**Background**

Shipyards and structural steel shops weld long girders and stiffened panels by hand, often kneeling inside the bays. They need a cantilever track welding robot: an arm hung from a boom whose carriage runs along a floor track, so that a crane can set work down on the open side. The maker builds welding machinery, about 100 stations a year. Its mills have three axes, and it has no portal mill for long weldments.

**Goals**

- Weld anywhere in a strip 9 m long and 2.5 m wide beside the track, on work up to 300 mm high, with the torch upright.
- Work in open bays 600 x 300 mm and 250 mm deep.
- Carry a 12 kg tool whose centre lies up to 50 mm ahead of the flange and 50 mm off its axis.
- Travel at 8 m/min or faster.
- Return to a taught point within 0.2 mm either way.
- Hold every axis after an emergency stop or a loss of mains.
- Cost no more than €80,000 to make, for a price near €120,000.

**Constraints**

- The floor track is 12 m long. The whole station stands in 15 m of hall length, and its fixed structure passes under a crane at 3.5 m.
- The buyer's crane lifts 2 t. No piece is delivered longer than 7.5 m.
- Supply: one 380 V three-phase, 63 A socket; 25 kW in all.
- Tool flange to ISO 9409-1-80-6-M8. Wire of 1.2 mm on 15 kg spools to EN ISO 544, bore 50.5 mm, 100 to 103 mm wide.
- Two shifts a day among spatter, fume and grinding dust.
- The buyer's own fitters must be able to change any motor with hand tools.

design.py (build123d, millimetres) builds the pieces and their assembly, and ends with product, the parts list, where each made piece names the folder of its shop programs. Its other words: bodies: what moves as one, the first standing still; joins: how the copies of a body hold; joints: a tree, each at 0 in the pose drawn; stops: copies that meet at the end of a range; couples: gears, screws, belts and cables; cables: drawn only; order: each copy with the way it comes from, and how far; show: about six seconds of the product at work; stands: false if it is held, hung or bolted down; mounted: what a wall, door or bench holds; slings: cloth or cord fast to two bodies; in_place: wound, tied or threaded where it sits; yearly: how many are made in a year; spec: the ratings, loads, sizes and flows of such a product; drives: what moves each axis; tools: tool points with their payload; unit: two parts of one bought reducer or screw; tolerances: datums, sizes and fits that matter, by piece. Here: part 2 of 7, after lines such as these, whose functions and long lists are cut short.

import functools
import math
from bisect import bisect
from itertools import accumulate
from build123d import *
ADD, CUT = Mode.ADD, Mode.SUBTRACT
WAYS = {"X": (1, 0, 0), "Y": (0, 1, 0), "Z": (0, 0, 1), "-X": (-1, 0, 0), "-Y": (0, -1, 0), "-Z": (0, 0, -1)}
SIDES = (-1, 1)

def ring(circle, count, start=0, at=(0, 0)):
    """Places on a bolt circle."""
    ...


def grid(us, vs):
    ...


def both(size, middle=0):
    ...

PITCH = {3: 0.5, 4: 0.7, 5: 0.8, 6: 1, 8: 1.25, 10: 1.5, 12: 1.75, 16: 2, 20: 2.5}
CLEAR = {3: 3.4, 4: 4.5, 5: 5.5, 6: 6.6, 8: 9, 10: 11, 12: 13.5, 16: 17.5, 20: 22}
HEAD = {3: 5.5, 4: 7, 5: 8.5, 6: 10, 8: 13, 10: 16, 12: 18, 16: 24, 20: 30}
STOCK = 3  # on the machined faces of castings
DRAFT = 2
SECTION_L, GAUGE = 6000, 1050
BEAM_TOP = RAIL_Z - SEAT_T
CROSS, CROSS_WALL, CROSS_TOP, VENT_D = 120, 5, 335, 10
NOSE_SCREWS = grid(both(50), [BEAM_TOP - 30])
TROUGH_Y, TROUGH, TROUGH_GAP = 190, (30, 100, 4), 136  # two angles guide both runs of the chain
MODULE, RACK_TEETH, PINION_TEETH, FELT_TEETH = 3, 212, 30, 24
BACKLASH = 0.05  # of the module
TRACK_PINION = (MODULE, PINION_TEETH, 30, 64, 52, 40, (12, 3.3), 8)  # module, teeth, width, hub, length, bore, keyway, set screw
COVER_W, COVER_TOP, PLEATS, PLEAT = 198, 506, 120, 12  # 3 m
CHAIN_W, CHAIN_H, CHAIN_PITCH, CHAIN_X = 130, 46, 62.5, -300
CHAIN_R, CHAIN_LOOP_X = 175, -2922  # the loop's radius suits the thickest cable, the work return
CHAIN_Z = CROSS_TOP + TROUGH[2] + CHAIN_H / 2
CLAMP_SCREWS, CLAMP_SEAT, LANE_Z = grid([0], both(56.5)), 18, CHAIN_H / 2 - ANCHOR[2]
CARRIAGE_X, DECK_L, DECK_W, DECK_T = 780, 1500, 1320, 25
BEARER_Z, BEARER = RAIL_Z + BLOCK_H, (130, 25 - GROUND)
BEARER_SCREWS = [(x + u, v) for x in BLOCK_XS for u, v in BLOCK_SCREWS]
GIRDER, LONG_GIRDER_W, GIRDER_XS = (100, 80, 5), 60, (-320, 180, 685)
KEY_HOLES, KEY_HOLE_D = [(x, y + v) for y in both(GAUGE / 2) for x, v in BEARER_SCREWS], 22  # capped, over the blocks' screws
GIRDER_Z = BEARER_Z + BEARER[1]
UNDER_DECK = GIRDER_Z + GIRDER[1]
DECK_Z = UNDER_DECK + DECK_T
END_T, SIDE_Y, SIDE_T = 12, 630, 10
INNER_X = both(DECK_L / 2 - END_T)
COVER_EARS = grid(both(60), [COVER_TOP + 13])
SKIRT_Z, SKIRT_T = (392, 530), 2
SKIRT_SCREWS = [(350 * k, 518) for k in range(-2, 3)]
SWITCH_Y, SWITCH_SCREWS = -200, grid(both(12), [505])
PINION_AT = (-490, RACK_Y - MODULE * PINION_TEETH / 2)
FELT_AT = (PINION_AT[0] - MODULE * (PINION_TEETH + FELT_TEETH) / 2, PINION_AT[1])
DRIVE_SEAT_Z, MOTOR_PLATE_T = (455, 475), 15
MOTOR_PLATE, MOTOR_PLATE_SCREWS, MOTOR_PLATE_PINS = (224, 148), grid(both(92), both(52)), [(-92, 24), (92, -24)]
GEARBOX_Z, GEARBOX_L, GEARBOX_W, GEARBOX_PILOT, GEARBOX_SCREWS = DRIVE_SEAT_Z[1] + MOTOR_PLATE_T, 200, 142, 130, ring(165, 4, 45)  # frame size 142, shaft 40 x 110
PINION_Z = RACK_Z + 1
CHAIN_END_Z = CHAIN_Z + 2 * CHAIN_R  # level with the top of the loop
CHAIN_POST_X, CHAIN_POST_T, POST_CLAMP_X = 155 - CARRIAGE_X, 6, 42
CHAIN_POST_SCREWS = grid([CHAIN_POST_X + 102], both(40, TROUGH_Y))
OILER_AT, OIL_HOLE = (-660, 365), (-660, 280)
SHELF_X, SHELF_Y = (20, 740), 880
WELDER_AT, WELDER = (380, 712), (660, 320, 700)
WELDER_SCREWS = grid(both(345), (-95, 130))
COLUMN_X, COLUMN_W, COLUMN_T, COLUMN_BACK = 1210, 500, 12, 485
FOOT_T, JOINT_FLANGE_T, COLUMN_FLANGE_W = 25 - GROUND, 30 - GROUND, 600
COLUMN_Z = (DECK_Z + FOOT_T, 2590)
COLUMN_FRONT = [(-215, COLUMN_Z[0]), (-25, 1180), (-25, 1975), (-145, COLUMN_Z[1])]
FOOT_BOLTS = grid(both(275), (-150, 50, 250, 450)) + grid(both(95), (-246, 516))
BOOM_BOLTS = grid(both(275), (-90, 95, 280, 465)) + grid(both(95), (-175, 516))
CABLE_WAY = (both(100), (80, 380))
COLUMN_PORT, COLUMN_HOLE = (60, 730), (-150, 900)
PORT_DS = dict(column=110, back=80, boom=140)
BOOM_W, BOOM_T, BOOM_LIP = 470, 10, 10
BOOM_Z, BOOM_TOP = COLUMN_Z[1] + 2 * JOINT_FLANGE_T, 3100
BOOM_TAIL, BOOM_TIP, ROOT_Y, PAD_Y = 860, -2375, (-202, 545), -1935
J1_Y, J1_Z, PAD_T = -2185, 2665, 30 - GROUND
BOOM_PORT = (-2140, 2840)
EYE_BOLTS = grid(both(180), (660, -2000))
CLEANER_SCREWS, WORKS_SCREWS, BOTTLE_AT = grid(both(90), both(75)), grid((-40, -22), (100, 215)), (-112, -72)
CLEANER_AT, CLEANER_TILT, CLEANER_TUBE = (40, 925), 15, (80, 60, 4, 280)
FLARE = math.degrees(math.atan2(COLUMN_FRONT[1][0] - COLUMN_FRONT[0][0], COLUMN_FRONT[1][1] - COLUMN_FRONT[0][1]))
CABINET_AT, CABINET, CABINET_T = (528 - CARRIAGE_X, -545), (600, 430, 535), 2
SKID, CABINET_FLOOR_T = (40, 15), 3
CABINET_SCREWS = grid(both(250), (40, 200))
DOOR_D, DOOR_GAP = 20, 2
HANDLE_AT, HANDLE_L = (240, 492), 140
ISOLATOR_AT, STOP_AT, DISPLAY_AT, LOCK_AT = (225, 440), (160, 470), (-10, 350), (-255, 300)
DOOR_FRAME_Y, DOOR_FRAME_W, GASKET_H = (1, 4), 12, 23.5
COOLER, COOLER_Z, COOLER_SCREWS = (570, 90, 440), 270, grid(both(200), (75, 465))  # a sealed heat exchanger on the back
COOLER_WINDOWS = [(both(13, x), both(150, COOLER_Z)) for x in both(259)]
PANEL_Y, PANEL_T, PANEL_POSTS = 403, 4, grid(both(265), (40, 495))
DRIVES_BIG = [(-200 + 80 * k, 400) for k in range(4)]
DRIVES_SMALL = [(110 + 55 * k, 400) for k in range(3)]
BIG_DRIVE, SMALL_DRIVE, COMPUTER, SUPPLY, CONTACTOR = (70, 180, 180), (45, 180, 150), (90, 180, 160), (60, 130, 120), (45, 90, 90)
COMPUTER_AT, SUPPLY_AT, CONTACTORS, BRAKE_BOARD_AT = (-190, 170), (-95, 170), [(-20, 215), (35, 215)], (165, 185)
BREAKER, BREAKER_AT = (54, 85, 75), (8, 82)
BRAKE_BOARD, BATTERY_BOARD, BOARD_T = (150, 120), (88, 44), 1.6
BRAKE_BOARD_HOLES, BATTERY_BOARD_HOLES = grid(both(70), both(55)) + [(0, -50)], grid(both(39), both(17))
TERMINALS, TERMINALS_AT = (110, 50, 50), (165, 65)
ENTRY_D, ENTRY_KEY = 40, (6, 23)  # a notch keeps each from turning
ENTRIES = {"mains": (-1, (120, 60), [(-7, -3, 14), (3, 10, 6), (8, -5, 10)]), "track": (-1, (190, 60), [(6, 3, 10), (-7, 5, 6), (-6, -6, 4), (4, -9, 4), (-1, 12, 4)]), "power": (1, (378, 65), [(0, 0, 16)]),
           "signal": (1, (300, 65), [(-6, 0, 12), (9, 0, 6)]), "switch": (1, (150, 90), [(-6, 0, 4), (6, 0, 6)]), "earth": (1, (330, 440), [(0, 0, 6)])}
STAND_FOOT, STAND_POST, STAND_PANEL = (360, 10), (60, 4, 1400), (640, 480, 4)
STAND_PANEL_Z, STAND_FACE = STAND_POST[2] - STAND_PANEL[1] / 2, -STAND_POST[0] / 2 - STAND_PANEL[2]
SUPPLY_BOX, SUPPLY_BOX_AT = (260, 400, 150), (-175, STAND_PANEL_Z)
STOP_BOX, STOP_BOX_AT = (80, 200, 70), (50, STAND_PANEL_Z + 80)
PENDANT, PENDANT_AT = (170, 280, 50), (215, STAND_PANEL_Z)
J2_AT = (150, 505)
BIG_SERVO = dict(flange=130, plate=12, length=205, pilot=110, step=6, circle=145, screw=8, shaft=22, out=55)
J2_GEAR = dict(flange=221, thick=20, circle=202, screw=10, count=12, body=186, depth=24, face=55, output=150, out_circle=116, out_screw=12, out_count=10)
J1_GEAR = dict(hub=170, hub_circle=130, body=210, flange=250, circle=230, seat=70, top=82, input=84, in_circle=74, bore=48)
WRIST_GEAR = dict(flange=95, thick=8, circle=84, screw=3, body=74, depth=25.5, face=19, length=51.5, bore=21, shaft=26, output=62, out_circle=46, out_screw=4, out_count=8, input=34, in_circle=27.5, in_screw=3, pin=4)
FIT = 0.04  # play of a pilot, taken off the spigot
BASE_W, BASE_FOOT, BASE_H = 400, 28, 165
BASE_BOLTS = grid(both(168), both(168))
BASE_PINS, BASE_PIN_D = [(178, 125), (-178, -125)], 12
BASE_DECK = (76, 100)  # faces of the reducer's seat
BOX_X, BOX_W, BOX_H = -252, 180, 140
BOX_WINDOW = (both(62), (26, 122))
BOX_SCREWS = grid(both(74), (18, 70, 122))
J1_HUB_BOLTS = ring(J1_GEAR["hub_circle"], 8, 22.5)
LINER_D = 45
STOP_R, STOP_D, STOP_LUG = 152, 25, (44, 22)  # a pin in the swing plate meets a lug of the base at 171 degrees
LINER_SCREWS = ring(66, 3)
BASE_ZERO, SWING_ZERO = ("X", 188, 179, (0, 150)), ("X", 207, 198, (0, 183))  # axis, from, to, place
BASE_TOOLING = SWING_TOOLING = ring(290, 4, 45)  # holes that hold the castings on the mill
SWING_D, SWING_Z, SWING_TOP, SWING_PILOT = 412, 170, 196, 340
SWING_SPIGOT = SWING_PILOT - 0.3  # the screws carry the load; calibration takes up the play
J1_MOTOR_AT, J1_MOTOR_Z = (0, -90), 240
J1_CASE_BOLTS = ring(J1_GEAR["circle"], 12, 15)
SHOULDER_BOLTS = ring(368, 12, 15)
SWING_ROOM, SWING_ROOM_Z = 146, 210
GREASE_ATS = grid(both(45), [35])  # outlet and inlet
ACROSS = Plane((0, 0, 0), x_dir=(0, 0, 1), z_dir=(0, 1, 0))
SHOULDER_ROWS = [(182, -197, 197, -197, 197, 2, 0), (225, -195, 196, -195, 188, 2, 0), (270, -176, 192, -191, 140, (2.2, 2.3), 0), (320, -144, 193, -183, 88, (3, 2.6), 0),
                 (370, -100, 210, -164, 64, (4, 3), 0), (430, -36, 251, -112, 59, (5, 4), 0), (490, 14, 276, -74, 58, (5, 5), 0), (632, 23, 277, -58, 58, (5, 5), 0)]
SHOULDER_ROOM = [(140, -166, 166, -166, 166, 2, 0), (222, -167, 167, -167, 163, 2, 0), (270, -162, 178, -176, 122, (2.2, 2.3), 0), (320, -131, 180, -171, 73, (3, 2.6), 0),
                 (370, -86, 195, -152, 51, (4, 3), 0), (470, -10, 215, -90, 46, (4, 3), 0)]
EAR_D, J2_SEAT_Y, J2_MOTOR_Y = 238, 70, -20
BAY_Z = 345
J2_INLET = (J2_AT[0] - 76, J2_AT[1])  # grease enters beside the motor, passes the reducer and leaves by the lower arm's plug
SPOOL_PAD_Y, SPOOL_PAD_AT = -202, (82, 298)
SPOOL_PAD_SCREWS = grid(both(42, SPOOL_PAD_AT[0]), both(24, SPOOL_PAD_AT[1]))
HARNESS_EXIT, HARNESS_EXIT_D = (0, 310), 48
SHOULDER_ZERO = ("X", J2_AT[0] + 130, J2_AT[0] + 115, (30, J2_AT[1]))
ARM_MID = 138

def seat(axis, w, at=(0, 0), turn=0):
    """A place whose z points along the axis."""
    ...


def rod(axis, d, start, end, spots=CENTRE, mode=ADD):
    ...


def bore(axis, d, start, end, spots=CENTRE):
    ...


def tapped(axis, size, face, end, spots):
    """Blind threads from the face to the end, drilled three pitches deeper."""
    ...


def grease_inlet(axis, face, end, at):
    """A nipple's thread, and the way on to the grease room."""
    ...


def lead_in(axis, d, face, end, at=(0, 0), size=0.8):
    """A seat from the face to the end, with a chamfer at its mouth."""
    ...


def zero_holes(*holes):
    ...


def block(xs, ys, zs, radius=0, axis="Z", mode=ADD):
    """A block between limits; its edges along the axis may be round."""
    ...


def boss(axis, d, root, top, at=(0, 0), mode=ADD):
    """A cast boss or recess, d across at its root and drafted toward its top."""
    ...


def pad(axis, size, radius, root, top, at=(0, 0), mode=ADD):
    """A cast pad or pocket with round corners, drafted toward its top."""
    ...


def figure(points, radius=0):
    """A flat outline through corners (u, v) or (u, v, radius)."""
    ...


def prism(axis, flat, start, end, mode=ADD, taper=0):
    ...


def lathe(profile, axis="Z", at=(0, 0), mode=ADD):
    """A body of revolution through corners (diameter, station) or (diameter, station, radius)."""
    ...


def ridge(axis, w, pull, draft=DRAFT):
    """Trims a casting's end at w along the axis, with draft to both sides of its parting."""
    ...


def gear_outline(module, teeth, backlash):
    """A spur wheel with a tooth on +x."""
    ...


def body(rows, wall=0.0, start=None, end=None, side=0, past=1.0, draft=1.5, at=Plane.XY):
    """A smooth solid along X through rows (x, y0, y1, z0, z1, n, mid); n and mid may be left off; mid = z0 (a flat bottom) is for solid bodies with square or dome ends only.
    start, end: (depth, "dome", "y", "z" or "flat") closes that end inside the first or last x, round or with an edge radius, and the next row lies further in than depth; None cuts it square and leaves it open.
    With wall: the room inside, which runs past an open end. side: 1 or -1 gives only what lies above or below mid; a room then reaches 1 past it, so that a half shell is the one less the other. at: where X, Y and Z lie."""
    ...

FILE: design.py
def make_pleated_cover(length):
    """From the carriage's end at x = 0 to the nose's end, with a frame at each."""
    frame, cloth = 3, 2

    def hoop(x, inset):
        wide, top = COVER_W / 2 - inset, COVER_TOP - inset
        outer, inner = ([(x, -w, BEAM_TOP), (x, -w, z), (x, w, z), (x, w, BEAM_TOP)] for w, z in ((wide, top), (wide - cloth, top - cloth)))
        return outer + inner[::-1]

    hoops = [hoop(frame + (length - frame) * k / (2 * PLEATS), PLEAT * (1 - k % 2)) for k in range(2 * PLEATS + 1)]
    skins = [[a[i], a[i + 1], b[i + 1], b[i]] for a, b in zip(hoops, hoops[1:]) for i in (0, 1, 2, 4, 5, 6)] + [hoops[0], hoops[-1]]
    skins += [[h[i] for h in hoops] + [h[j] for h in hoops[::-1]] for i, j in ((0, 7), (3, 4))]
    with BuildPart() as cover:
        block((0, frame), both(COVER_W / 2), (BEAM_TOP, COVER_TOP))
        block((0, frame), both(80), (BEAM_TOP, COVER_TOP + 24))
        block((0, frame), both(COVER_W / 2 - PLEAT - 4), (BEAM_TOP, COVER_TOP - PLEAT - 4), mode=CUT)
        block((length, length + frame), both(COVER_W / 2), (BEAM_TOP - 45, COVER_TOP))
        bore("X", CLEAR[6], 0, frame, COVER_EARS)
        bore("X", CLEAR[6], length, length + frame, NOSE_SCREWS)
        add(Solid(Shell([Face(Wire.make_polygon(points)) for points in skins])).fix(), clean=False)
    return cover.part


def chain_line():
    """The drag chain's centre line (x, z): from the anchor, round the loop, down onto its own lower run and up to the carriage."""
    low, loop, top = CHAIN_Z, CHAIN_LOOP_X, CHAIN_END_Z
    ease = lambda t: t * t * (3 - 2 * t)
    glide = low + CHAIN_H + 8
    points = [(CHAIN_X, low)] + [(loop - CHAIN_R * math.sin(t), low + CHAIN_R * (1 - math.cos(t))) for t in (math.pi * k / 8 for k in range(9))]
    points += [(loop + (-1800 - loop) * k / 10, low + 2 * CHAIN_R + (glide - low - 2 * CHAIN_R) * ease(k / 10)) for k in range(1, 11)]
    return points + [(-1800 + 1700 * k / 10, glide + (top - 30 - glide) * (k / 10) ** 2.6) for k in range(1, 11)] + [(0, top - 5), (80, top)]


def make_drag_chain():
    line = [Vector(p) for p in chain_line()]
    ways = [(b - a).normalized() for a, b in zip(line, line[1:])]
    ways[-1] = Vector(1, 0)
    normals = [Vector(-(w := (a + b).normalized()).Y, w.X) for a, b in zip([ways[0]] + ways, ways + [ways[-1]])]
    band = lambda half: Face(Wire.make_polygon([p + n * half for p, n in zip(line, normals)] + [p - n * half for p, n in zip(line, normals)][::-1]))
    path = Wire.make_polygon(line, close=False)
    pins = [tuple(path.position_at(s / path.length))[:2] for s in (CHAIN_PITCH * (k + 0.5) for k in range(int(path.length / CHAIN_PITCH)))]
    start, end = line[0], line[-1]
    with BuildPart() as chain:
        prism("Y", band(CHAIN_H / 2), *both(CHAIN_W / 2))
        prism("Y", band(CHAIN_H / 2 - 5), *both(CHAIN_W / 2 - 9), CUT)
        for side in SIDES:
            for x, z in ((start.X, start.Y - LANE_Z), (end.X, end.Y - LANE_Z)):  # end brackets
                block((x - 10, x + 100), (side * (CHAIN_W / 2 - 4), side * CHAIN_W / 2), (z, z + 30))
                block((x + 30, x + 100), (side * 34, side * CHAIN_W / 2), (z, z + 4))
                bore("Z", CLEAR[6], z, z + 4, [(x + 75, side * 45)])
        with Locations([seat("Y", y, pin) for y in both(CHAIN_W / 2) for pin in pins]):
            Cylinder(10, 4)
    return chain.part


# ======== Carriage
def shifted(spots, by):
    return [(u + by[0], v + by[1]) for u, v in spots]


def folded(points, thick, radius):
    """The section of a bent sheet: one face runs through the points, the metal lies to their left."""
    line = [Vector(p) for p in points]
    ways = [(b - a).normalized() for a, b in zip(line, line[1:])]
    near, far = [], []
    for p, a, b in zip(line, [ways[0]] + ways, ways + [ways[-1]]):
        turn, normal = a.cross(b).Z, Vector(-a.Y - b.Y, a.X + b.X) / (1 + a.dot(b))
        radii = (0, 0) if abs(turn) < 1e-9 else (radius + thick, radius) if turn > 0 else (radius, radius + thick)
        near.append((p.X, p.Y, radii[0]))
        far.append((p.X + normal.X * thick, p.Y + normal.Y * thick, radii[1]))
    return figure(near + far[::-1])


def make_deck():
    with BuildPart() as deck:
        z = (UNDER_DECK, DECK_Z)
        block(both(DECK_L / 2), both(DECK_W / 2), z, 10)
        block(*(both(size / 2 + 10, at) for size, at in zip(MOTOR_PLATE, PINION_AT)), z, 12, mode=CUT)
        bore("Z", KEY_HOLE_D, *z, KEY_HOLES + [OIL_HOLE])
        bore("Z", 20, *z, shifted(FOOT_BOLTS, (COLUMN_X - CARRIAGE_X, 0)))
        bore("Z", 8, *z, shifted(CABINET_SCREWS, CABINET_AT) + CHAIN_POST_SCREWS + shifted(WELDER_SCREWS[::2], WELDER_AT))
        bore("Z", 6, *z, shifted(grid([0], both(52)), OILER_AT))
    return deck.part


def make_bearer():
    with BuildPart() as bearer:
        block(INNER_X, both(BEARER[0] / 2), (0, BEARER[1]))
        bore("Z", CLEAR[12], 0, BEARER[1], BEARER_SCREWS)
    return bearer.part


def make_girder(length, wide):
    high, wall = GIRDER[1:]
    with BuildPart() as girder:
        block(both(length / 2), both(wide / 2), both(high / 2), 2 * wall, "X")
        block(both(length / 2), both(wide / 2 - wall), both(high / 2 - wall), wall, "X", CUT)
        bore("Y", VENT_D, 0, wide / 2)  # vent
    return girder.part


def make_long_girder():
    return make_girder(DECK_L - 2 * END_T, LONG_GIRDER_W)


def make_cross_girder():
    return make_girder(GAUGE - LONG_GIRDER_W, GIRDER[0])


def make_carriage_end():
    with BuildPart() as end:
        x = (DECK_L / 2 - END_T, DECK_L / 2)
        block(x, both(SIDE_Y), (450, UNDER_DECK))
        bore("X", 6, *x, [(y + u, z) for y in both(GAUGE / 2) for u, z in COVER_EARS])
        bore("X", 5, *x, [(y + u, z) for y in both(SWITCH_Y) for u, z in SWITCH_SCREWS])
    return end.part


def make_carriage_side():
    with BuildPart() as side:
        block(both(DECK_L / 2), (SIDE_Y, SIDE_Y + SIDE_T), (GIRDER_Z, UNDER_DECK))
        bore("Y", 6, SIDE_Y, SIDE_Y + SIDE_T, SKIRT_SCREWS)
    return side.part


def make_skirt():
    with BuildPart() as skirt:
        y = (SIDE_Y + SIDE_T, SIDE_Y + SIDE_T + SKIRT_T)
        block(both(DECK_L / 2), y, SKIRT_Z, 3, "Y")
        bore("Y", CLEAR[6], *y, SKIRT_SCREWS)
    return skirt.part


def make_drive_seat():
    (x, y), edge = PINION_AT, (GAUGE - BEARER[0]) / 2
    with BuildPart() as plate:
        prism("Z", figure([(INNER_X[0], y - 105), (x + 120, y - 105, 20), (x + 120, edge), (INNER_X[0], edge)]), *DRIVE_SEAT_Z)
        block(both(70, x), both(70, y), DRIVE_SEAT_Z, 16, mode=CUT)
        bore("Z", 12, *DRIVE_SEAT_Z, shifted(MOTOR_PLATE_SCREWS, PINION_AT))
        bore("Z", 8, *DRIVE_SEAT_Z, [FELT_AT])
        bore("Z", 10, *DRIVE_SEAT_Z, shifted(MOTOR_PLATE_PINS, PINION_AT))
    return plate.part


def make_motor_plate():
    """Its slots set the pinion's mesh; two dowels, reamed with the seat after that, take the drive's push."""
    with BuildPart() as plate:
        with BuildSketch():
            RectangleRounded(*MOTOR_PLATE, 8)
            with Locations(MOTOR_PLATE_SCREWS):
                SlotOverall(19, CLEAR[12], rotation=90, mode=CUT)
        extrude(amount=MOTOR_PLATE_T)
        bore("Z", GEARBOX_PILOT, 0, MOTOR_PLATE_T)
        bore("Z", CLEAR[10], 0, MOTOR_PLATE_T, GEARBOX_SCREWS)
        bore("Z", 10, 0, MOTOR_PLATE_T, MOTOR_PLATE_PINS)
    return plate.part


def make_pinion(module, teeth, wide, hub, length, shaft, key, screw):
    """The teeth stand on z = 0, the keyway looks toward +x and the set screw toward +y."""
    with BuildPart() as pinion:
        extrude(gear_outline(module, teeth, BACKLASH * module), wide, dir=WAYS["Z"])
        lathe([(0, wide), (hub, wide), (hub, length - 1), (hub - 2, length), (0, length)])
        lead_in("Z", shaft, length, 0)
        block((0, shaft / 2 + key[1]), both(key[0] / 2), (0, length), mode=CUT)
        bore("Y", screw, 0, hub, [(0, (wide + length) / 2)])
    return pinion.part


def make_track_pinion():
    return make_pinion(*TRACK_PINION)


def make_felt_pinion():
    with BuildPart() as felt:
        extrude(gear_outline(MODULE, FELT_TEETH, 0.3), 22, dir=WAYS["Z"])
        bore("Z", 12.1, 0, 22)
    return felt.part


def make_felt_axle():
    """It hangs from z = 0; oil enters at the side of its shank and reaches the felt from inside."""
    with BuildPart() as axle:
        low = PINION_Z + 4 - DRIVE_SEAT_Z[0]
        lathe([(0, 14), (8, 14), (8, 0), (18, 0), (18, low + 22.3), (12, low + 22.3), (12, low - 0.3), (22, low - 0.3), (22, low - 4), (0, low - 4)])
    return axle.part


def make_gearbox_case():
    """Its output face stands on z = 0."""
    with BuildPart() as case:
        block(both(GEARBOX_W / 2), both(GEARBOX_W / 2), (0, 20), 12)
        rod("Z", GEARBOX_PILOT - FIT, -20, 0)
        rod("Z", GEARBOX_W - 4, 20, GEARBOX_L - 45)
        block(both(GEARBOX_W / 2), both(GEARBOX_W / 2), (GEARBOX_L - 45, GEARBOX_L), 12)
        bore("Z", TRACK_PINION[5] + 0.4, -20, 0)
        bore("Z", 70.6, 0, GEARBOX_L - 11.8)
        bore("Z", 40, 0, GEARBOX_L)
        bore("Z", BIG_SERVO["pilot"], GEARBOX_L - 8, GEARBOX_L)
        bore("Z", 10, 0, 20, GEARBOX_SCREWS)
        bore("Z", 8, GEARBOX_L - 22, GEARBOX_L, servo_bolts(BIG_SERVO))
    return case.part


def make_gearbox_output():
    with BuildPart() as shaft:
        low, d = -110, TRACK_PINION[5] - FIT / 2
        lathe([(0, low), (d - 2, low), (d, low + 1), (d, 0.3), (70, 0.3), (70, 95), (0, 95)])
        block((0, 23), both(5.99), (low + 5, low + 75))
    return shaft.part


def make_gearbox_input():
    with BuildPart() as hub:
        rod("Z", 70, 95.5, GEARBOX_L - 12)
        bore("Z", BIG_SERVO["shaft"], GEARBOX_L - 57, GEARBOX_L)
        block((0, 13.8), both(3), (GEARBOX_L - 57, GEARBOX_L), mode=CUT)
    return hub.part


def make_chain_post():
    with BuildPart() as post:
        under = CHAIN_END_Z - LANE_Z - DECK_Z - CHAIN_POST_T
        prism("Y", folded([(-45, under), (69, under), (69, 0), (120, 0)], CHAIN_POST_T, 6), *both(64))
        bore("Z", 6, under, under + CHAIN_POST_T, grid([0], both(45)) + shifted(CLAMP_SCREWS, (POST_CLAMP_X, 0)))
        bore("Z", CLEAR[8], 0, CHAIN_POST_T, shifted(CHAIN_POST_SCREWS, (-CHAIN_POST_X, -TROUGH_Y)))
    return post.part


def make_lubricator():
    with BuildPart() as pump:
        block(both(30), both(62), (0, 5), 6)
        block(both(42), both(42), (0, 85), 10)
        lathe([(0, 85), (76, 85), (76, 112, 6), (0, 112)])
        bore("Z", CLEAR[6], 0, 5, grid([0], both(52)))
    return pump.part


def make_limit_switch():
    with BuildPart() as switch:
        block((0, 30), both(20), (442, 515), 3, "X")
        bore("X", CLEAR[5], 0, 30, SWITCH_SCREWS)
    return switch.part


def make_shelf():
    with BuildPart() as shelf:
        prism("Z", figure([(SHELF_X[0], DECK_W / 2), (SHELF_X[1], DECK_W / 2), (SHELF_X[1], SHELF_Y, 10), (SHELF_X[0], SHELF_Y, 10)]), DECK_Z - 10, DECK_Z)
        bore("Z", 8, DECK_Z - 10, DECK_Z, shifted(WELDER_SCREWS[1::2], WELDER_AT))
    return shelf.part


def make_shelf_gusset():
    wall, edge, under = SIDE_Y + SIDE_T, DECK_W / 2, DECK_Z - 10
    with BuildPart() as gusset:
        prism("X", figure([(wall, SKIRT_Z[1] + 4), (wall + 50, SKIRT_Z[1] + 4), (SHELF_Y - 20, under - 15), (SHELF_Y - 20, under), (edge, under), (edge, UNDER_DECK), (wall, UNDER_DECK)]), -5, 5)
    return gusset.part


def make_welder_case():
    long, wide, high = WELDER
    with BuildPart() as case:
        block(both(long / 2 - 30), both(wide / 2), (240, high), 14, "X")
        for side in SIDES:
            with Locations([(x, side * wide / 2, z) for x in (130, 220) for z in range(290, 600, 24)]):
                Box(70, 6, 9, mode=CUT)
    return case.part


def make_welder_ends():
    """Front, back and the handles between them."""
    long, wide, high = WELDER
    with BuildPart() as ends:
        for side in SIDES:
            block((side * (long / 2 - 30), side * long / 2), both(wide / 2), (240, high), 14, "X")
            prism("Y", folded([(-long / 2 + 25, high - 10), (-long / 2 + 60, high + 50), (long / 2 - 60, high + 50), (long / 2 - 25, high - 10)], 22, 20), side * 90, side * 120)
        block(both(long / 2 - 30), both(wide / 2), (240, high), mode=CUT)
        block((-long / 2, 4 - long / 2), both(120), (560, 670), 8, "X", CUT)
        rod("X", 36, -long / 2 - 14, 10 - long / 2, grid(both(70), (290, 600)))
        with Locations([(-long / 2, 0, z) for z in range(350, 540, 22)]):
            Box(10, 240, 10, mode=CUT)
    return ends.part


def make_water_cooler():
    long, wide, high = WELDER
    with BuildPart() as cooler:
        block(both(long / 2), both(wide / 2), (0, 240), 10)
        block(both(long / 2 + 28), both(wide / 2 - 12), (0, 4))
        bore("Z", CLEAR[8], 0, 4, WELDER_SCREWS)
        with Locations([(-long / 2, 0, z) for z in range(60, 200, 22)]):
            Box(10, 240, 10, mode=CUT)
    return cooler.part


# ======== Column and boom
def make_column_side(port=False):
    with BuildPart() as side:
        prism("X", figure([(COLUMN_BACK, COLUMN_Z[1]), (COLUMN_BACK, COLUMN_Z[0]), *COLUMN_FRONT]), *both(COLUMN_T / 2))
        if port:
            bore("X", PORT_DS["column"], *both(COLUMN_T / 2), [COLUMN_PORT])
    return side.part


def make_column_port_side():
    return make_column_side(True)


def make_column_front():
    with BuildPart() as front:
        line = [Vector(p) for p in COLUMN_FRONT[::-1]]
        for end, next_to in ((0, 1), (-1, -2)):  # its square ends touch the flanges with one edge
            way = (line[next_to] - line[end]).normalized()
            line[end] += way * COLUMN_T * abs(way.X / way.Y)
        prism("X", folded([(p.X, p.Y) for p in line], COLUMN_T, 24), *both(COLUMN_W / 2 - COLUMN_T))
    return front.part


def make_column_back():
    with BuildPart() as back:
        y = (COLUMN_BACK - COLUMN_T, COLUMN_BACK)
        block(both(COLUMN_W / 2 - COLUMN_T), y, COLUMN_Z)
        bore("Y", PORT_DS["back"], *y, [COLUMN_HOLE])  # for the welder's hoses
    return back.part


def make_column_diaphragm():
    with BuildPart() as diaphragm:
        block(both(COLUMN_W / 2 - COLUMN_T), (COLUMN_FRONT[1][0] + COLUMN_T, COLUMN_BACK - COLUMN_T), (0, 8), 20)
        block(*CABLE_WAY, (0, 8), 50, mode=CUT)
    return diaphragm.part


def make_flange(ys, zs, hole, spots):
    with BuildPart() as flange:
        block(both(COLUMN_FLANGE_W / 2), ys, zs, 12)
        block(*CABLE_WAY, zs, 50, mode=CUT)
        bore("Z", hole, *zs, spots)
    return flange.part


def make_column_foot():
    return make_flange((-275, ROOT_Y[1]), (DECK_Z, COLUMN_Z[0]), CLEAR[20], FOOT_BOLTS)


def make_column_cap():
    return make_flange(ROOT_Y, (COLUMN_Z[1], BOOM_Z - JOINT_FLANGE_T), CLEAR[20], BOOM_BOLTS)


def make_boom_root():
    return make_flange(ROOT_Y, (BOOM_Z - JOINT_FLANGE_T, BOOM_Z), 20, BOOM_BOLTS)


def make_boom_side(port=False):
    with BuildPart() as side:
        head = J1_Z + PAD_T
        prism("X", figure([(BOOM_TAIL, BOOM_Z), (ROOT_Y[0], BOOM_Z), (PAD_Y, head), (BOOM_TIP, head), (BOOM_TIP, BOOM_TOP), (BOOM_TAIL, BOOM_TOP)]), *both(BOOM_T / 2))
        if port:
            bore("X", PORT_DS["boom"], *both(BOOM_T / 2), [BOOM_PORT])
    return side.part


def make_boom_port_side():
    return make_boom_side(True)


def make_boom_top():
    with BuildPart() as top:
        block(both(BOOM_W / 2 + BOOM_LIP), (BOOM_TIP - BOOM_T - BOOM_LIP, BOOM_TAIL + BOOM_T + BOOM_LIP), (BOOM_TOP, BOOM_TOP + BOOM_T), 5)
        bore("Z", CLEAR[16], BOOM_TOP, BOOM_TOP + BOOM_T, EYE_BOLTS)
    return top.part


def boom_slope():
    """The underside's length and its angle."""
    run, rise = ROOT_Y[0] - PAD_Y, J1_Z + PAD_T - BOOM_Z
    return math.hypot(run, rise), math.degrees(math.atan2(rise, run))


def make_boom_floor():
    with BuildPart() as floor:
        block(both(BOOM_W / 2 + BOOM_LIP), (0.27 - boom_slope()[0], 0), (-BOOM_T, 0))
    return floor.part


def make_tail_floor():
    with BuildPart() as floor:
        block(both(BOOM_W / 2 + BOOM_LIP), (ROOT_Y[1], BOOM_TAIL + BOOM_T + BOOM_LIP), (BOOM_Z - BOOM_T, BOOM_Z))
    return floor.part


def make_boom_nose():
    with BuildPart() as nose:
        block(both(BOOM_W / 2), (BOOM_TIP - BOOM_T, BOOM_TIP), (J1_Z + PAD_T, BOOM_TOP))
    return nose.part


def make_boom_tail():
    with BuildPart() as tail:
        block(both(BOOM_W / 2), (BOOM_TAIL, BOOM_TAIL + BOOM_T), (BOOM_Z, BOOM_TOP))
    return tail.part


def make_boom_diaphragm():
    with BuildPart() as diaphragm:
        block(both(BOOM_W / 2 - BOOM_T), (-4, 4), (J1_Z + PAD_T, BOOM_TOP), 20, "Y")
        bore("Y", 240, -4, 4, [(0, BOOM_PORT[1] + 30)])
    return diaphragm.part


def make_arm_pad():
    with BuildPart() as plate:
        block(both(BOOM_W / 2 + BOOM_LIP), (BOOM_TIP - BOOM_T - BOOM_LIP, PAD_Y), (J1_Z, J1_Z + PAD_T))
        bore("Z", 16, J1_Z, J1_Z + PAD_T, shifted(BASE_BOLTS, (0, J1_Y)))
        bore("Z", BASE_PIN_D, J1_Z, J1_Z + PAD_T, [(x, J1_Y - y) for x, y in BASE_PINS])
    return plate.part


def make_eye_bolt():
    with BuildPart() as eye:
        lathe([(0, -27), (16, -27), (16, 0), (35, 0), (35, 8), (22, 14), (0, 14)])
        with Locations(seat("X", 0, (0, 32))):
            Torus(24.5, 7)
    return eye.part


# ======== Torch cleaner: it stands on z = 0 and looks toward -y
def make_cleaner_arm():
    wide, high, wall, length = CLEANER_TUBE
    with BuildPart() as arm:
        block(both(wide / 2), (-length, high), both(high / 2), 2 * wall, "Y")
        block(both(wide / 2 - wall), (-length, high), both(high / 2 - wall), wall, "Y", CUT)
        split(bisect_by=Plane.XZ.rotated((-FLARE - CLEANER_TILT, 0, 0)))
    return arm.part


def make_cleaner_plate():
    """The cleaner's foot has four holes on 180 x 150."""
    with BuildPart() as plate:
        block(both(105), both(90), (-10, 0), 10)
        bore("Z", 8, -10, 0, CLEANER_SCREWS)
    return plate.part


def make_cleaner_body():
    with BuildPart() as case:
        block(both(102), both(87), (0, 8), 8)
        prism("X", figure([(-55, 8), (65, 8), (65, 330), (-15, 330), (-55, 290)], 4), *both(75))
        prism("X", folded([(-235, -20), (-205, -75), (-112, -75), (-104, 22)], 3, 4), *both(110))  # tray for wire ends
        prism("X", figure([(-106, 16), (-50, 44), (-50, 48), (-106, 20)]), *both(75))
        for side in SIDES:
            prism("X", figure([(-233, -21), (-204, -73), (-114, -73), (-106, 19)]), side * 107, side * 110)
        rod("X", 50, 75, 165, [(-60, 235)])
        rod("Z", 56, 215, 320, [(165, -60)])  # cutter's cylinder
        block((60, 80), (-70, -30), (215, 255))
        bore("Y", 6, -55, -43, WORKS_SCREWS)
        bore("Z", CLEAR[8], 0, 8, CLEANER_SCREWS)
    return case.part


def make_cleaner_works():
    """Nozzle clamp, reamer motor and wire cutter."""
    with BuildPart() as works:
        block((-70, 45), (-63, -55), (85, 280))
        block((-70, 45), (-135, -55), (235, 270), 4)
        block((-10, 45), (-125, -55), (110, 150), 4)
        rod("Z", 44, 80, 205, [(15, -98)])
        rod("Z", 14, 205, 240, [(15, -98)])
        bore("Z", 30, 245, 270, [(15, -98)])
        prism("X", figure([(-55, 90), (-90, 90), (-130, 200), (-130, 235), (-55, 235)]), -70, -52)
        block((-132, -70), (-92, -56), (170, 200))
        bore("Z", 24, 170, 184, [BOTTLE_AT])
        bore("Y", CLEAR[6], -63, -55, WORKS_SCREWS)
    return works.part


def make_spray_bottle():
    with BuildPart() as bottle:
        lathe([(0, 50), (66, 50, 6), (66, 140, 10), (30, 158), (30, 170), (24, 170), (24, 182), (0, 182)], at=BOTTLE_AT)
    return bottle.part


# ======== Controller
def make_cabinet_shell():
    wide, deep, high = CABINET
    with BuildPart() as shell:
        prism("Y", folded([(wide / 2, 0), (wide / 2, high), (-wide / 2, high), (-wide / 2, 0)], CABINET_T, 2), 0, deep)
        for side, at, cables in ENTRIES.values():
            bore("X", ENTRY_D, 0, side * wide / 2, [at])
            block((0, side * wide / 2), both(ENTRY_KEY[0] / 2, at[0]), (at[1], at[1] + ENTRY_KEY[1]), mode=CUT)
    return shell.part


def make_cabinet_floor():
    with BuildPart() as floor:
        block(both(CABINET[0] / 2 - CABINET_T), (0, CABINET[1]), (0, CABINET_FLOOR_T))
        bore("Z", CLEAR[8], 0, CABINET_FLOOR_T, CABINET_SCREWS)
    return floor.part


def make_cabinet_back():
    wide, deep, high = CABINET
    with BuildPart() as back:
        x, top = wide / 2 - CABINET_T, high - CABINET_T
        prism("Y", figure([(-x, CABINET_FLOOR_T), (x, CABINET_FLOOR_T), (x, top, 2), (-x, top, 2)]), deep - CABINET_FLOOR_T, deep)
        for xs, zs in COOLER_WINDOWS:
            block(xs, (deep - CABINET_FLOOR_T, deep), zs, 8, "Y", CUT)
        bore("Y", CLEAR[6], deep - CABINET_FLOOR_T, deep, COOLER_SCREWS)
    return back.part


def make_cabinet_skid():
    with BuildPart() as skid:
        block(both(SKID[0] / 2), (10, CABINET[1] - 10), (-SKID[1], 0))
        bore("Z", CLEAR[8], -SKID[1], 0, [(0, y) for x, y in CABINET_SCREWS[:2]])
    return skid.part


def make_door_frame():
    """The door's gasket bears on it, and the lock's tongue turns in behind its tab."""
    x, low, top = CABINET[0] / 2 - CABINET_T, CABINET_FLOOR_T, CABINET[2] - CABINET_T
    with BuildPart() as frame:
        prism("Y", figure([(-x, low), (x, low), (x, top, 2), (-x, top, 2)]), *DOOR_FRAME_Y)
        block(both(x - DOOR_FRAME_W), DOOR_FRAME_Y, (low + DOOR_FRAME_W, top - DOOR_FRAME_W), 3, "Y", CUT)
        block((-x, LOCK_AT[0] - 17), DOOR_FRAME_Y, both(16, LOCK_AT[1]), 3, "Y")
    return frame.part


def make_door_gasket():
    """At its free height: the shut door squeezes it on the frame."""
    x, low, top, back = CABINET[0] / 2 - 2 * CABINET_T, 2 * CABINET_T, CABINET[2] - 2 * CABINET_T, CABINET_T - DOOR_D - DOOR_GAP
    y = (back, back + GASKET_H)
    with BuildPart() as gasket:
        block(both(x), y, (low, top), 12, "Y")
        block(both(x - 10), y, (low + 10, top - 10), 2, "Y", CUT)
    return gasket.part


def make_cabinet_door():
    wide, deep, high = CABINET
    face, edge = -DOOR_D - DOOR_GAP, 2 * CABINET_T + 1
    with BuildPart() as door:
        prism("Z", folded([(-wide / 2, -DOOR_GAP), (-wide / 2, face), (wide / 2, face), (wide / 2, -DOOR_GAP)], CABINET_T, 2), edge, high - edge)
        prism("X", folded([(-DOOR_GAP, high), (face, high), (face, 0), (-DOOR_GAP, 0)], CABINET_T, 2), *both(wide / 2 - edge))
        bore("Y", 22.5, face, face + CABINET_T, [ISOLATOR_AT, STOP_AT, LOCK_AT])
        block(both(33, DISPLAY_AT[0]), (face, face + CABINET_T), both(20, DISPLAY_AT[1]), mode=CUT)
    return door.part


def panel_screws(at, size):
    return grid([at[0]], both(size[1] / 2 + 8, at[1]))


def panel_units():
    return [*((at, BIG_DRIVE) for at in DRIVES_BIG), *((at, SMALL_DRIVE) for at in DRIVES_SMALL), (COMPUTER_AT, COMPUTER), (SUPPLY_AT, SUPPLY), (TERMINALS_AT, TERMINALS), (BREAKER_AT, BREAKER), *((at, CONTACTOR) for at in CONTACTORS)]

def make_cabinet_panel():
    with BuildPart() as panel:
        y = (PANEL_Y, PANEL_Y + PANEL_T)
        block(both(282), y, (20, 515), 5, "Y")
        block((-CABINET[0] / 2, LOCK_AT[0] - 14), y, both(20, LOCK_AT[1]), 5, "Y", CUT)  # it passes the door frame's tab
        bore("Y", CLEAR[6], *y, PANEL_POSTS)
        for xs, zs in COOLER_WINDOWS:
            block(xs, y, zs, 8, "Y", CUT)
        bore("Y", 4, *y, [p for at, size in panel_units() for p in panel_screws(at, size)])
        bore("Y", 3, *y, shifted(BRAKE_BOARD_HOLES, BRAKE_BOARD_AT))
    return panel.part


def make_panel_unit(size):
    """A drive, computer, supply, breaker or contactor: its back is y = 0."""
    wide, high, deep = size
    with BuildPart() as unit:
        block(both(wide / 2), (-deep, 0), both(high / 2), 3, "Z")
        block(both(wide / 2 - 5), (-3, 0), both(high / 2 + 15))
        bore("Y", CLEAR[4], -3, 0, panel_screws((0, 0), size))
        for z in both(high / 4):  # terminals
            block(both(9), (-deep - 12, -deep), both(high / 6, z))
    return unit.part


def make_heat_exchanger():
    """The cabinet's air goes round through its front; the shop's air passes only its finned back."""
    (wide, deep, high), back = COOLER, CABINET[1]
    with BuildPart() as cooler:
        block(both(wide / 2), (back, back + deep), both(high / 2, COOLER_Z), 8, "Y")
        for xs, zs in COOLER_WINDOWS:
            block(xs, (back, back + 40), zs, 8, "Y", CUT)
        with Locations([(x, back + deep, COOLER_Z + z) for x in both(140) for z in range(-180, 181, 24)]):
            Box(220, 16, 10, mode=CUT)
        bore("Y", 6, back, back + 12, COOLER_SCREWS)
    return cooler.part


def make_bow_handle():
    """Its feet stand on z = 0."""
    with BuildPart() as handle:
        rod("Z", 14, 0, 38, grid(both(HANDLE_L / 2), [0]))
        rod("X", 10, *both(HANDLE_L / 2), [(0, 30)])
    return handle.part


def make_hinge_pin_half():
    with BuildPart() as half:
        lathe([(0, -40), (6, -40), (12, -33), (12, 0), (6.9, 0), (6.9, 22), (0, 22)])
        block((-6, -2), (2, 7), (-32, 0))
    return half.part


def make_hinge_eye_half():
    with BuildPart() as half:
        lathe([(7, 0), (12, 0), (12, 33), (6, 40), (0, 40), (0, 24), (7, 24)])
        block((-6, -3), (-9, -3), (0, 32))
    return half.part


def make_panel_nut(wide, deep):
    """What a switch or lock has behind the door, on its M22 neck; the door's face is z = 0."""
    with BuildPart() as nut:
        rod("Z", 30, -CABINET_T - 6, -CABINET_T)
        if wide:
            block(both(wide / 2), both(wide / 2), (-deep, -CABINET_T - 6), 3)
        bore("Z", 22, -14, 0)
    return nut.part


def make_isolator():
    with BuildPart() as switch:
        rod("Z", 22, -12, 0)
        block(both(33), both(33), (0, 7), 5)
    return switch.part


def make_isolator_knob():
    with BuildPart() as knob:
        rod("Z", 52, 7, 17)
        block(both(7), both(26), (17, 36), 5)
    return knob.part


def make_stop_button():
    with BuildPart() as button:
        rod("Z", 22, -12, 0)
        lathe([(0, 0), (29, 0), (29, 16), (40, 16), (40, 28, 7), (0, 30)])
    return button.part


def make_display():
    with BuildPart() as display:
        block(both(37), both(24), (0, 4), 3)
        block(both(32.8), both(19.8), (-30, 0))
        block(both(33.5), both(10), (-CABINET_T - 4, -CABINET_T))
        block(both(28), both(15), (3, 4), mode=CUT)
    return display.part


def make_lock_case():
    with BuildPart() as case:
        rod("Z", 22, -12, 0)
        block(both(17), (-105, 25), (0, 8), 6)
        bore("Z", 12.1, -12, 8)
    return case.part


def make_lock_handle():
    with BuildPart() as handle:
        behind = -DOOR_D - DOOR_GAP - 4
        lathe([(0, behind), (18, behind), (18, -12.1), (12, -12.1), (12, 8.1), (24, 8.1), (24, 17), (0, 17)])
        block(both(8), (-85, 0), (10, 17), 3)
        bore("Z", 6, behind, behind + 10)
    return handle.part


def make_lock_tongue():
    """Its bent wings are ramps that draw the door in on its gasket."""
    with BuildPart() as tongue:
        behind = -DOOR_D - DOOR_GAP - 4
        face = [(-13, behind - 3), (-6, behind), (6, behind), (13, behind - 3)]
        prism("X", figure(face + [(y, z - 3) for y, z in face[::-1]]), -29, 10)
        bore("Z", CLEAR[6], behind - 3, behind)
    return tongue.part


def make_grommet(hole, wall, inside):
    with BuildPart() as grommet:
        lathe([(inside, -wall - 3), (hole + 1, -wall - 3), (hole + 3, -wall), (hole, -wall), (hole, 0), (hole + 8, 0), (hole + 8, 3, 1), (inside, 3)])
    return grommet.part


def make_cable_entry(name):
    """A split rubber insert that is squeezed into its hole and grips each cable; x = 0 is the outside of the cabinet's wall."""
    side, at, cables = ENTRIES[name]
    d, wall = ENTRY_D + 0.6, CABINET_T
    with BuildPart() as entry:
        lathe([(0, -wall - 5), (d + 1, -wall - 5), (d + 3, -wall), (d, -wall), (d, 0), (d + 8, 0), (d + 8, 5, 1), (0, 5)], "X" if side > 0 else "-X")
        block((0, -side * wall), both(ENTRY_KEY[0] / 2), (0, ENTRY_KEY[1]))
        for y, z, size in cables:
            bore("X", size, -10, 10, [(y, z)])
    return entry.part


def make_door_clamp():
    """Its foot stands on z = 0, the cables run along y."""
    with BuildPart() as clamp:
        block(both(12), both(10), (0, 5))
        rod("Y", 38, -10, 10, [(0, 22)])
        bore("Y", 32, -10, 10, [(0, 22)])
    return clamp.part


def make_hose_coupling():
    with BuildPart() as coupling:
        lathe([(5, 0), (16, 0), (16, 22), (26, 22), (26, 62, 2), (5, 62)], "Y")
    return coupling.part


def make_mains_plug():
    with BuildPart() as plug:
        lathe([(0, 0), (48, 0), (52, 40), (88, 60), (92, 150), (110, 150), (110, 175), (70, 175), (70, 245), (62, 245), (62, 185), (0, 185)], "Y")
    return plug.part


def stand_screws(at, size):
    return grid([at[0]], both(size[1] / 2 + 10, at[1]))


def stand_units():
    return [(SUPPLY_BOX_AT, SUPPLY_BOX), (STOP_BOX_AT, STOP_BOX), (PENDANT_AT, PENDANT)]


def make_stand_foot():
    with BuildPart() as foot:
        wide, thick = STAND_FOOT
        block(both(wide / 2), both(wide / 2), (0, thick), 20)
        bore("Z", CLEAR[12], 0, thick, grid(both(wide / 2 - 30), both(wide / 2 - 30)))
    return foot.part


def make_stand_post():
    with BuildPart() as post:
        wide, wall, top = STAND_POST
        block(both(wide / 2), both(wide / 2), (STAND_FOOT[1], top), 2 * wall)
        block(both(wide / 2 - wall), both(wide / 2 - wall), (STAND_FOOT[1], top), wall, mode=CUT)
    return post.part


def make_stand_panel():
    with BuildPart() as panel:
        y = (STAND_FACE, STAND_FACE + STAND_PANEL[2])
        block(both(STAND_PANEL[0] / 2), y, both(STAND_PANEL[1] / 2, STAND_PANEL_Z), 15, "Y")
        bore("Y", 6, *y, [p for at, size in stand_units() for p in stand_screws(at, size)])
    return panel.part


def wall_lugs(size):
    """The back plate of a unit on the stand."""
    block(both(15), (-6, 0), both(size[1] / 2 + 20), 4, "Y")
    bore("Y", CLEAR[6], -6, 0, stand_screws((0, 0), size))


def make_supply_box():
    wide, high, deep = SUPPLY_BOX
    with BuildPart() as box:
        block(both(wide / 2), (-deep, 0), both(high / 2), 8, "Y")
        wall_lugs(SUPPLY_BOX)
        block(both(45), (-deep - 8, -deep), both(45, 90), 6, "Y")
        block(both(9), (-deep - 40, -deep), both(36, 90), 6, "Y")  # the isolator's handle
        rod("Z", 34, -high / 2 - 25, 0, grid((-90, -30, 30, 90), [-90]))  # glands
    return box.part


def make_stop_box():
    wide, high, deep = STOP_BOX
    with BuildPart() as box:
        block(both(wide / 2), (-deep, 0), both(high / 2), 6, "Y")
        wall_lugs(STOP_BOX)
        lathe([(0, deep), (29, deep), (29, deep + 16), (40, deep + 16), (40, deep + 28, 7), (0, deep + 30)], "-Y", (0, 60))
        rod("Y", 29, -deep - 12, -deep, [(0, 0), (0, -55)])  # start button, mode key
        rod("Z", 22, -high / 2 - 18, 0, grid((-24, 0, 24), [-45]))  # sockets of the guard, the pendant and the controller
    return box.part


def make_pendant_holder():
    wide, high, deep = PENDANT
    with BuildPart() as holder:
        wall_lugs(PENDANT)
        block(both(wide / 2 + 4), (-deep - 15, 0), (-high / 2, 70 - high / 2), 4)
        block(both(wide / 2), (-deep - 11, -11), (4 - high / 2, high), mode=CUT)
        block(both(20), (-deep - 15, -19), (-high / 2, high), mode=CUT)
    return holder.part


def make_teach_pendant():
    wide, high, deep = PENDANT
    with BuildPart() as pendant:
        top = high / 2 + 4
        block(both(wide / 2), (-deep - 11, -11), (top - high, top), 14, "Y")
        block(both(62), (-deep - 11, -deep - 9), (10, 104), 3, "Y", CUT)  # screen
        rod("Y", 30, -deep - 30, -deep, [(55, top - 20)])  # stop button
        block((wide / 2, wide / 2 + 6), (-45, -21), (-40, 50), 3, "X")  # enabling switch
    return pendant.part


def make_board(size, holes, pegs=()):
    with BuildPart() as board:
        block(both(size[0] / 2), both(size[1] / 2), (0, BOARD_T))
        bore("Z", 3.2, 0, BOARD_T, holes)
        if pegs:
            bore("Z", 2.65, 0, BOARD_T, pegs)
    return board.part


def make_brake_board():
    return make_board(BRAKE_BOARD, BRAKE_BOARD_HOLES)


def make_battery_board():
    return make_board(BATTERY_BOARD, BATTERY_BOARD_HOLES, pegs=[(-23.25, 0), (23.25, -12)])  # of the AA holder


@functools.cache
def make_standoff(size, length, stud):
    with BuildPart() as post:
        with BuildSketch():
            RegularPolygon(HEAD[size] / 2, 6, major_radius=False)
        extrude(amount=length)
        rod("Z", size, -stud, 0)
        bore("Z", size, length - 2 * size, length)
    return post.part


# ======== Arm castings. A blank is the outside as poured, a core the sand inside it, with its prints.
def servo_bolts(servo, at=(0, 0)):
    return ring(servo["circle"], 4, 45, at)


def case_bolts(gear, at=(0, 0)):
    return ring(gear["circle"], gear.get("count", 12), 15, at)


def output_bolts(gear, at=(0, 0)):
    return ring(gear["out_circle"], gear["out_count"], 0, at)


def output_pin(gear):
    """Between two of the output's screws."""
    return ring(gear["out_circle"], 1, 180 - 180 / gear["out_count"])


def cheek_bolts():
    """The eighth would stand in the wall of the gears' room."""
    return output_bolts(WRIST_GEAR)[1:]


@functools.cache
def base_blank():
    high = BASE_DECK[1] + STOCK
    with BuildPart() as rib:
        for z, size in ((BASE_FOOT - 1, (58, 18)), (BASE_H - 12, (10, 9))):
            with BuildSketch(Plane.XY.offset(z)), Locations((184, 0)):
                RectangleRounded(*size, 4)
        loft()
    with BuildPart() as blank:
        pad("Z", (BASE_W, BASE_W), 32, -STOCK, BASE_FOOT)
        lathe([(0, 0), (396, 0), (396, BASE_FOOT), (383.5, BASE_FOOT, 6), (372, BASE_H, 4), (0, BASE_H)])
        with PolarLocations(0, 4, 45):
            add(rib.part)
        pad("Z", (130, BOX_W + 6), 14, -STOCK, BOX_H, (BOX_X + 47, 0))
        lathe([(0, high), (190, high, 3), (200, high - 8, 4), (340, high - 8, 8), (346, BASE_H + 1), (0, BASE_H + 1)], mode=CUT)
        pad("Z", STOP_LUG, 5, high - 12, BASE_H - 2, (-STOP_R - 5, 0))
    return blank.part


@functools.cache
def base_core():
    """It also forms the connector box's face and window."""
    low = BASE_DECK[0] - STOCK
    with BuildPart() as core:
        pad("Z", (60, BOX_W + 20), 8, -STOCK, BOX_H + 6, (BOX_X - 10, 0))
        split(bisect_by=Plane.YZ.offset(BOX_X), keep=Keep.BOTTOM)
        lathe([(0, -40), (351, -40), (354, -STOCK), (346, low + 6, 8), (180, low + 6, 4), (170, low, 3), (0, low)])
        pad("Z", (110, 138), 10, -STOCK, low - 4, (BOX_X + 68, 0))
        pad("Z", (54, 138.5), 10, -STOCK, BOX_H - 14, (BOX_X + 39.5, 0))
        block((BOX_X - 5, BOX_X + 20), *BOX_WINDOW, 10, "X")
    return core.part


def make_arm_base():
    with BuildPart() as base:
        add(base_blank())
        add(base_core(), mode=CUT)
        split(bisect_by=Plane.XY)
        bore("Z", CLEAR[6], *BASE_DECK, BASE_TOOLING)
        bore("Z", 182, 60, BASE_DECK[0])
        lead_in("Z", J1_GEAR["hub"], BASE_DECK[1] + STOCK, BASE_DECK[1])
        lead_in("Z", LINER_D, BASE_DECK[0], BASE_DECK[1])
        bore("Z", CLEAR[12], *BASE_DECK, J1_HUB_BOLTS)
        tapped("Z", 4, BASE_DECK[0], BASE_DECK[0] + 10, LINER_SCREWS)
        bore("Z", CLEAR[16], 0, BASE_FOOT, BASE_BOLTS)
        bore("Z", 30, BASE_FOOT - 2, BASE_FOOT, BASE_BOLTS)
        tapped("X", 5, BOX_X, BOX_X + 10, BOX_SCREWS)
        bore("Z", BASE_PIN_D, 0, BASE_FOOT, BASE_PINS)
        zero_holes(BASE_ZERO)
    return base.part


@functools.cache
def swing_plate_blank():
    with BuildPart() as blank:
        lathe([(0, SWING_Z - STOCK), (SWING_D, SWING_Z - STOCK), (SWING_D - 3, SWING_TOP + STOCK), (170, SWING_TOP + STOCK, 6), (165, J1_MOTOR_Z + STOCK), (0, J1_MOTOR_Z + STOCK)])
        pad("Z", (136, 136), 24, SWING_TOP, J1_MOTOR_Z + STOCK, J1_MOTOR_AT)
    return blank.part


@functools.cache
def swing_plate_core():
    with BuildPart() as core:
        lathe([(0, SWING_Z - 40), (135, SWING_Z - 40), (138, SWING_Z - STOCK), (134, SWING_ROOM_Z - STOCK, 6), (0, SWING_ROOM_Z - STOCK)])
    return core.part


def make_swing_plate():
    with BuildPart() as plate:
        add(swing_plate_blank())
        add(swing_plate_core(), mode=CUT)
        bore("Z", CLEAR[6], SWING_Z, J1_MOTOR_Z, SWING_TOOLING)
        for at in SWING_TOOLING:
            lathe([(0, SWING_Z - STOCK), (14, SWING_Z - STOCK), (14, SWING_Z + 5), (0, SWING_Z + 9.2)], at=at, mode=CUT)
        split(bisect_by=Plane.XY.offset(SWING_Z))
        split(bisect_by=Plane.XY.offset(J1_MOTOR_Z), keep=Keep.BOTTOM)
        lathe([(SWING_SPIGOT, SWING_TOP), (SWING_D + 2, SWING_TOP), (SWING_D + 2, SWING_TOP + 4), (SWING_SPIGOT, SWING_TOP + 4)], mode=CUT)
        lead_in("Z", J1_GEAR["body"], SWING_Z, SWING_Z + 13)
        bore("Z", SWING_ROOM, SWING_Z, SWING_ROOM_Z)
        lead_in("Z", 62, SWING_ROOM_Z, SWING_ROOM_Z + 8)  # lip seal 45 x 62 x 8
        bore("Z", 48, SWING_ROOM_Z, J1_MOTOR_Z)
        bore("Z", 58, SWING_Z, J1_MOTOR_Z, [J1_MOTOR_AT])
        lead_in("Z", BIG_SERVO["pilot"], J1_MOTOR_Z, J1_MOTOR_Z - 7, J1_MOTOR_AT)
        tapped("Z", 8, J1_MOTOR_Z, J1_MOTOR_Z - 16, servo_bolts(BIG_SERVO, J1_MOTOR_AT))
        tapped("Z", 10, SWING_Z, SWING_Z + 18, J1_CASE_BOLTS)
        lead_in("Z", STOP_D, SWING_Z, SWING_TOP + STOCK, (STOP_R, 0))
        bore("Z", CLEAR[10], SWING_Z, SWING_TOP, SHOULDER_BOLTS)
        bore("Z", 17.5, SWING_Z, SWING_Z + 11, SHOULDER_BOLTS)
        bore("Z", 6 - PITCH[6], SWING_ROOM_Z, J1_MOTOR_Z, GREASE_ATS)
        bore("Z", 6, J1_MOTOR_Z - 10, J1_MOTOR_Z, GREASE_ATS)
        zero_holes(SWING_ZERO)
    return plate.part


@functools.cache
def shoulder_blank():
    with BuildPart() as blank:
        add(body(SHOULDER_ROWS, end=(127, "z"), draft=DRAFT, at=ACROSS))
        ridge("-Z", SWING_TOP - 6, "Y", draft=1)
        boss("Y", EAR_D + 4, 10, J2_SEAT_Y + STOCK, J2_AT)
        pad("Y", (126, 86), 14, -100, SPOOL_PAD_Y - STOCK, SPOOL_PAD_AT)
        boss("Y", 176, J2_SEAT_Y + STOCK, 0, J2_AT, CUT)
    return blank.part


@functools.cache
def shoulder_core():
    with BuildPart() as core:
        add(body(SHOULDER_ROOM, end=(50, "dome"), draft=DRAFT, at=ACROSS))
        ridge("-Z", 148, "Y")
        boss("Y", EAR_D - 8, J2_MOTOR_Y - STOCK, J2_SEAT_Y, J2_AT, CUT)
        with BuildSketch() as bay:
            add(figure([(-110, BAY_Z, 20), (100, BAY_Z, 20), (240, 440), (60, 570), (-110, 470, 40)]))
            with Locations(J2_AT):
                Circle(112)
        prism("Y", bay.sketch, J2_MOTOR_Y - STOCK, -215)
        boss("Y", 102, J2_MOTOR_Y - STOCK, 0, J2_AT)
    return core.part


def make_shoulder():
    with BuildPart() as shoulder:
        add(shoulder_blank())
        add(shoulder_core(), mode=CUT)
        split(bisect_by=Plane.XY.offset(SWING_TOP))
        split(bisect_by=Plane.XZ.offset(-SPOOL_PAD_Y), keep=Keep.BOTTOM)
        lead_in("Z", SWING_PILOT, SWING_TOP, SWING_TOP + 5)
        tapped("Z", 10, SWING_TOP, SWING_TOP + 17, SHOULDER_BOLTS)
        bore("Y", EAR_D + 10, J2_SEAT_Y, J2_SEAT_Y + STOCK, [J2_AT])
        lead_in("Y", J2_GEAR["body"], J2_SEAT_Y, J2_SEAT_Y - J2_GEAR["depth"] - 1, J2_AT)
        tapped("Y", 10, J2_SEAT_Y, J2_SEAT_Y - 22, case_bolts(J2_GEAR, J2_AT))
        bore("Y", 176, J2_MOTOR_Y - STOCK, J2_MOTOR_Y, [J2_AT])
        lead_in("Y", BIG_SERVO["pilot"], J2_MOTOR_Y, 1, J2_AT)
        tapped("Y", 8, J2_MOTOR_Y, J2_MOTOR_Y + 12, servo_bolts(BIG_SERVO, J2_AT))
        tapped("Y", 10, SPOOL_PAD_Y, SPOOL_PAD_Y + 16, SPOOL_PAD_SCREWS)
        bore("Y", HARNESS_EXIT_D, 30, 160, [HARNESS_EXIT])
        grease_inlet("Y", J2_MOTOR_Y, 0, J2_INLET)
        zero_holes(SHOULDER_ZERO)
    return shoulder.part


def well_floor(heads):
    """As cast, a hub's recess for the screw heads stays on its side of the parting."""
    return max(heads + STOCK, ARM_MID + 1)
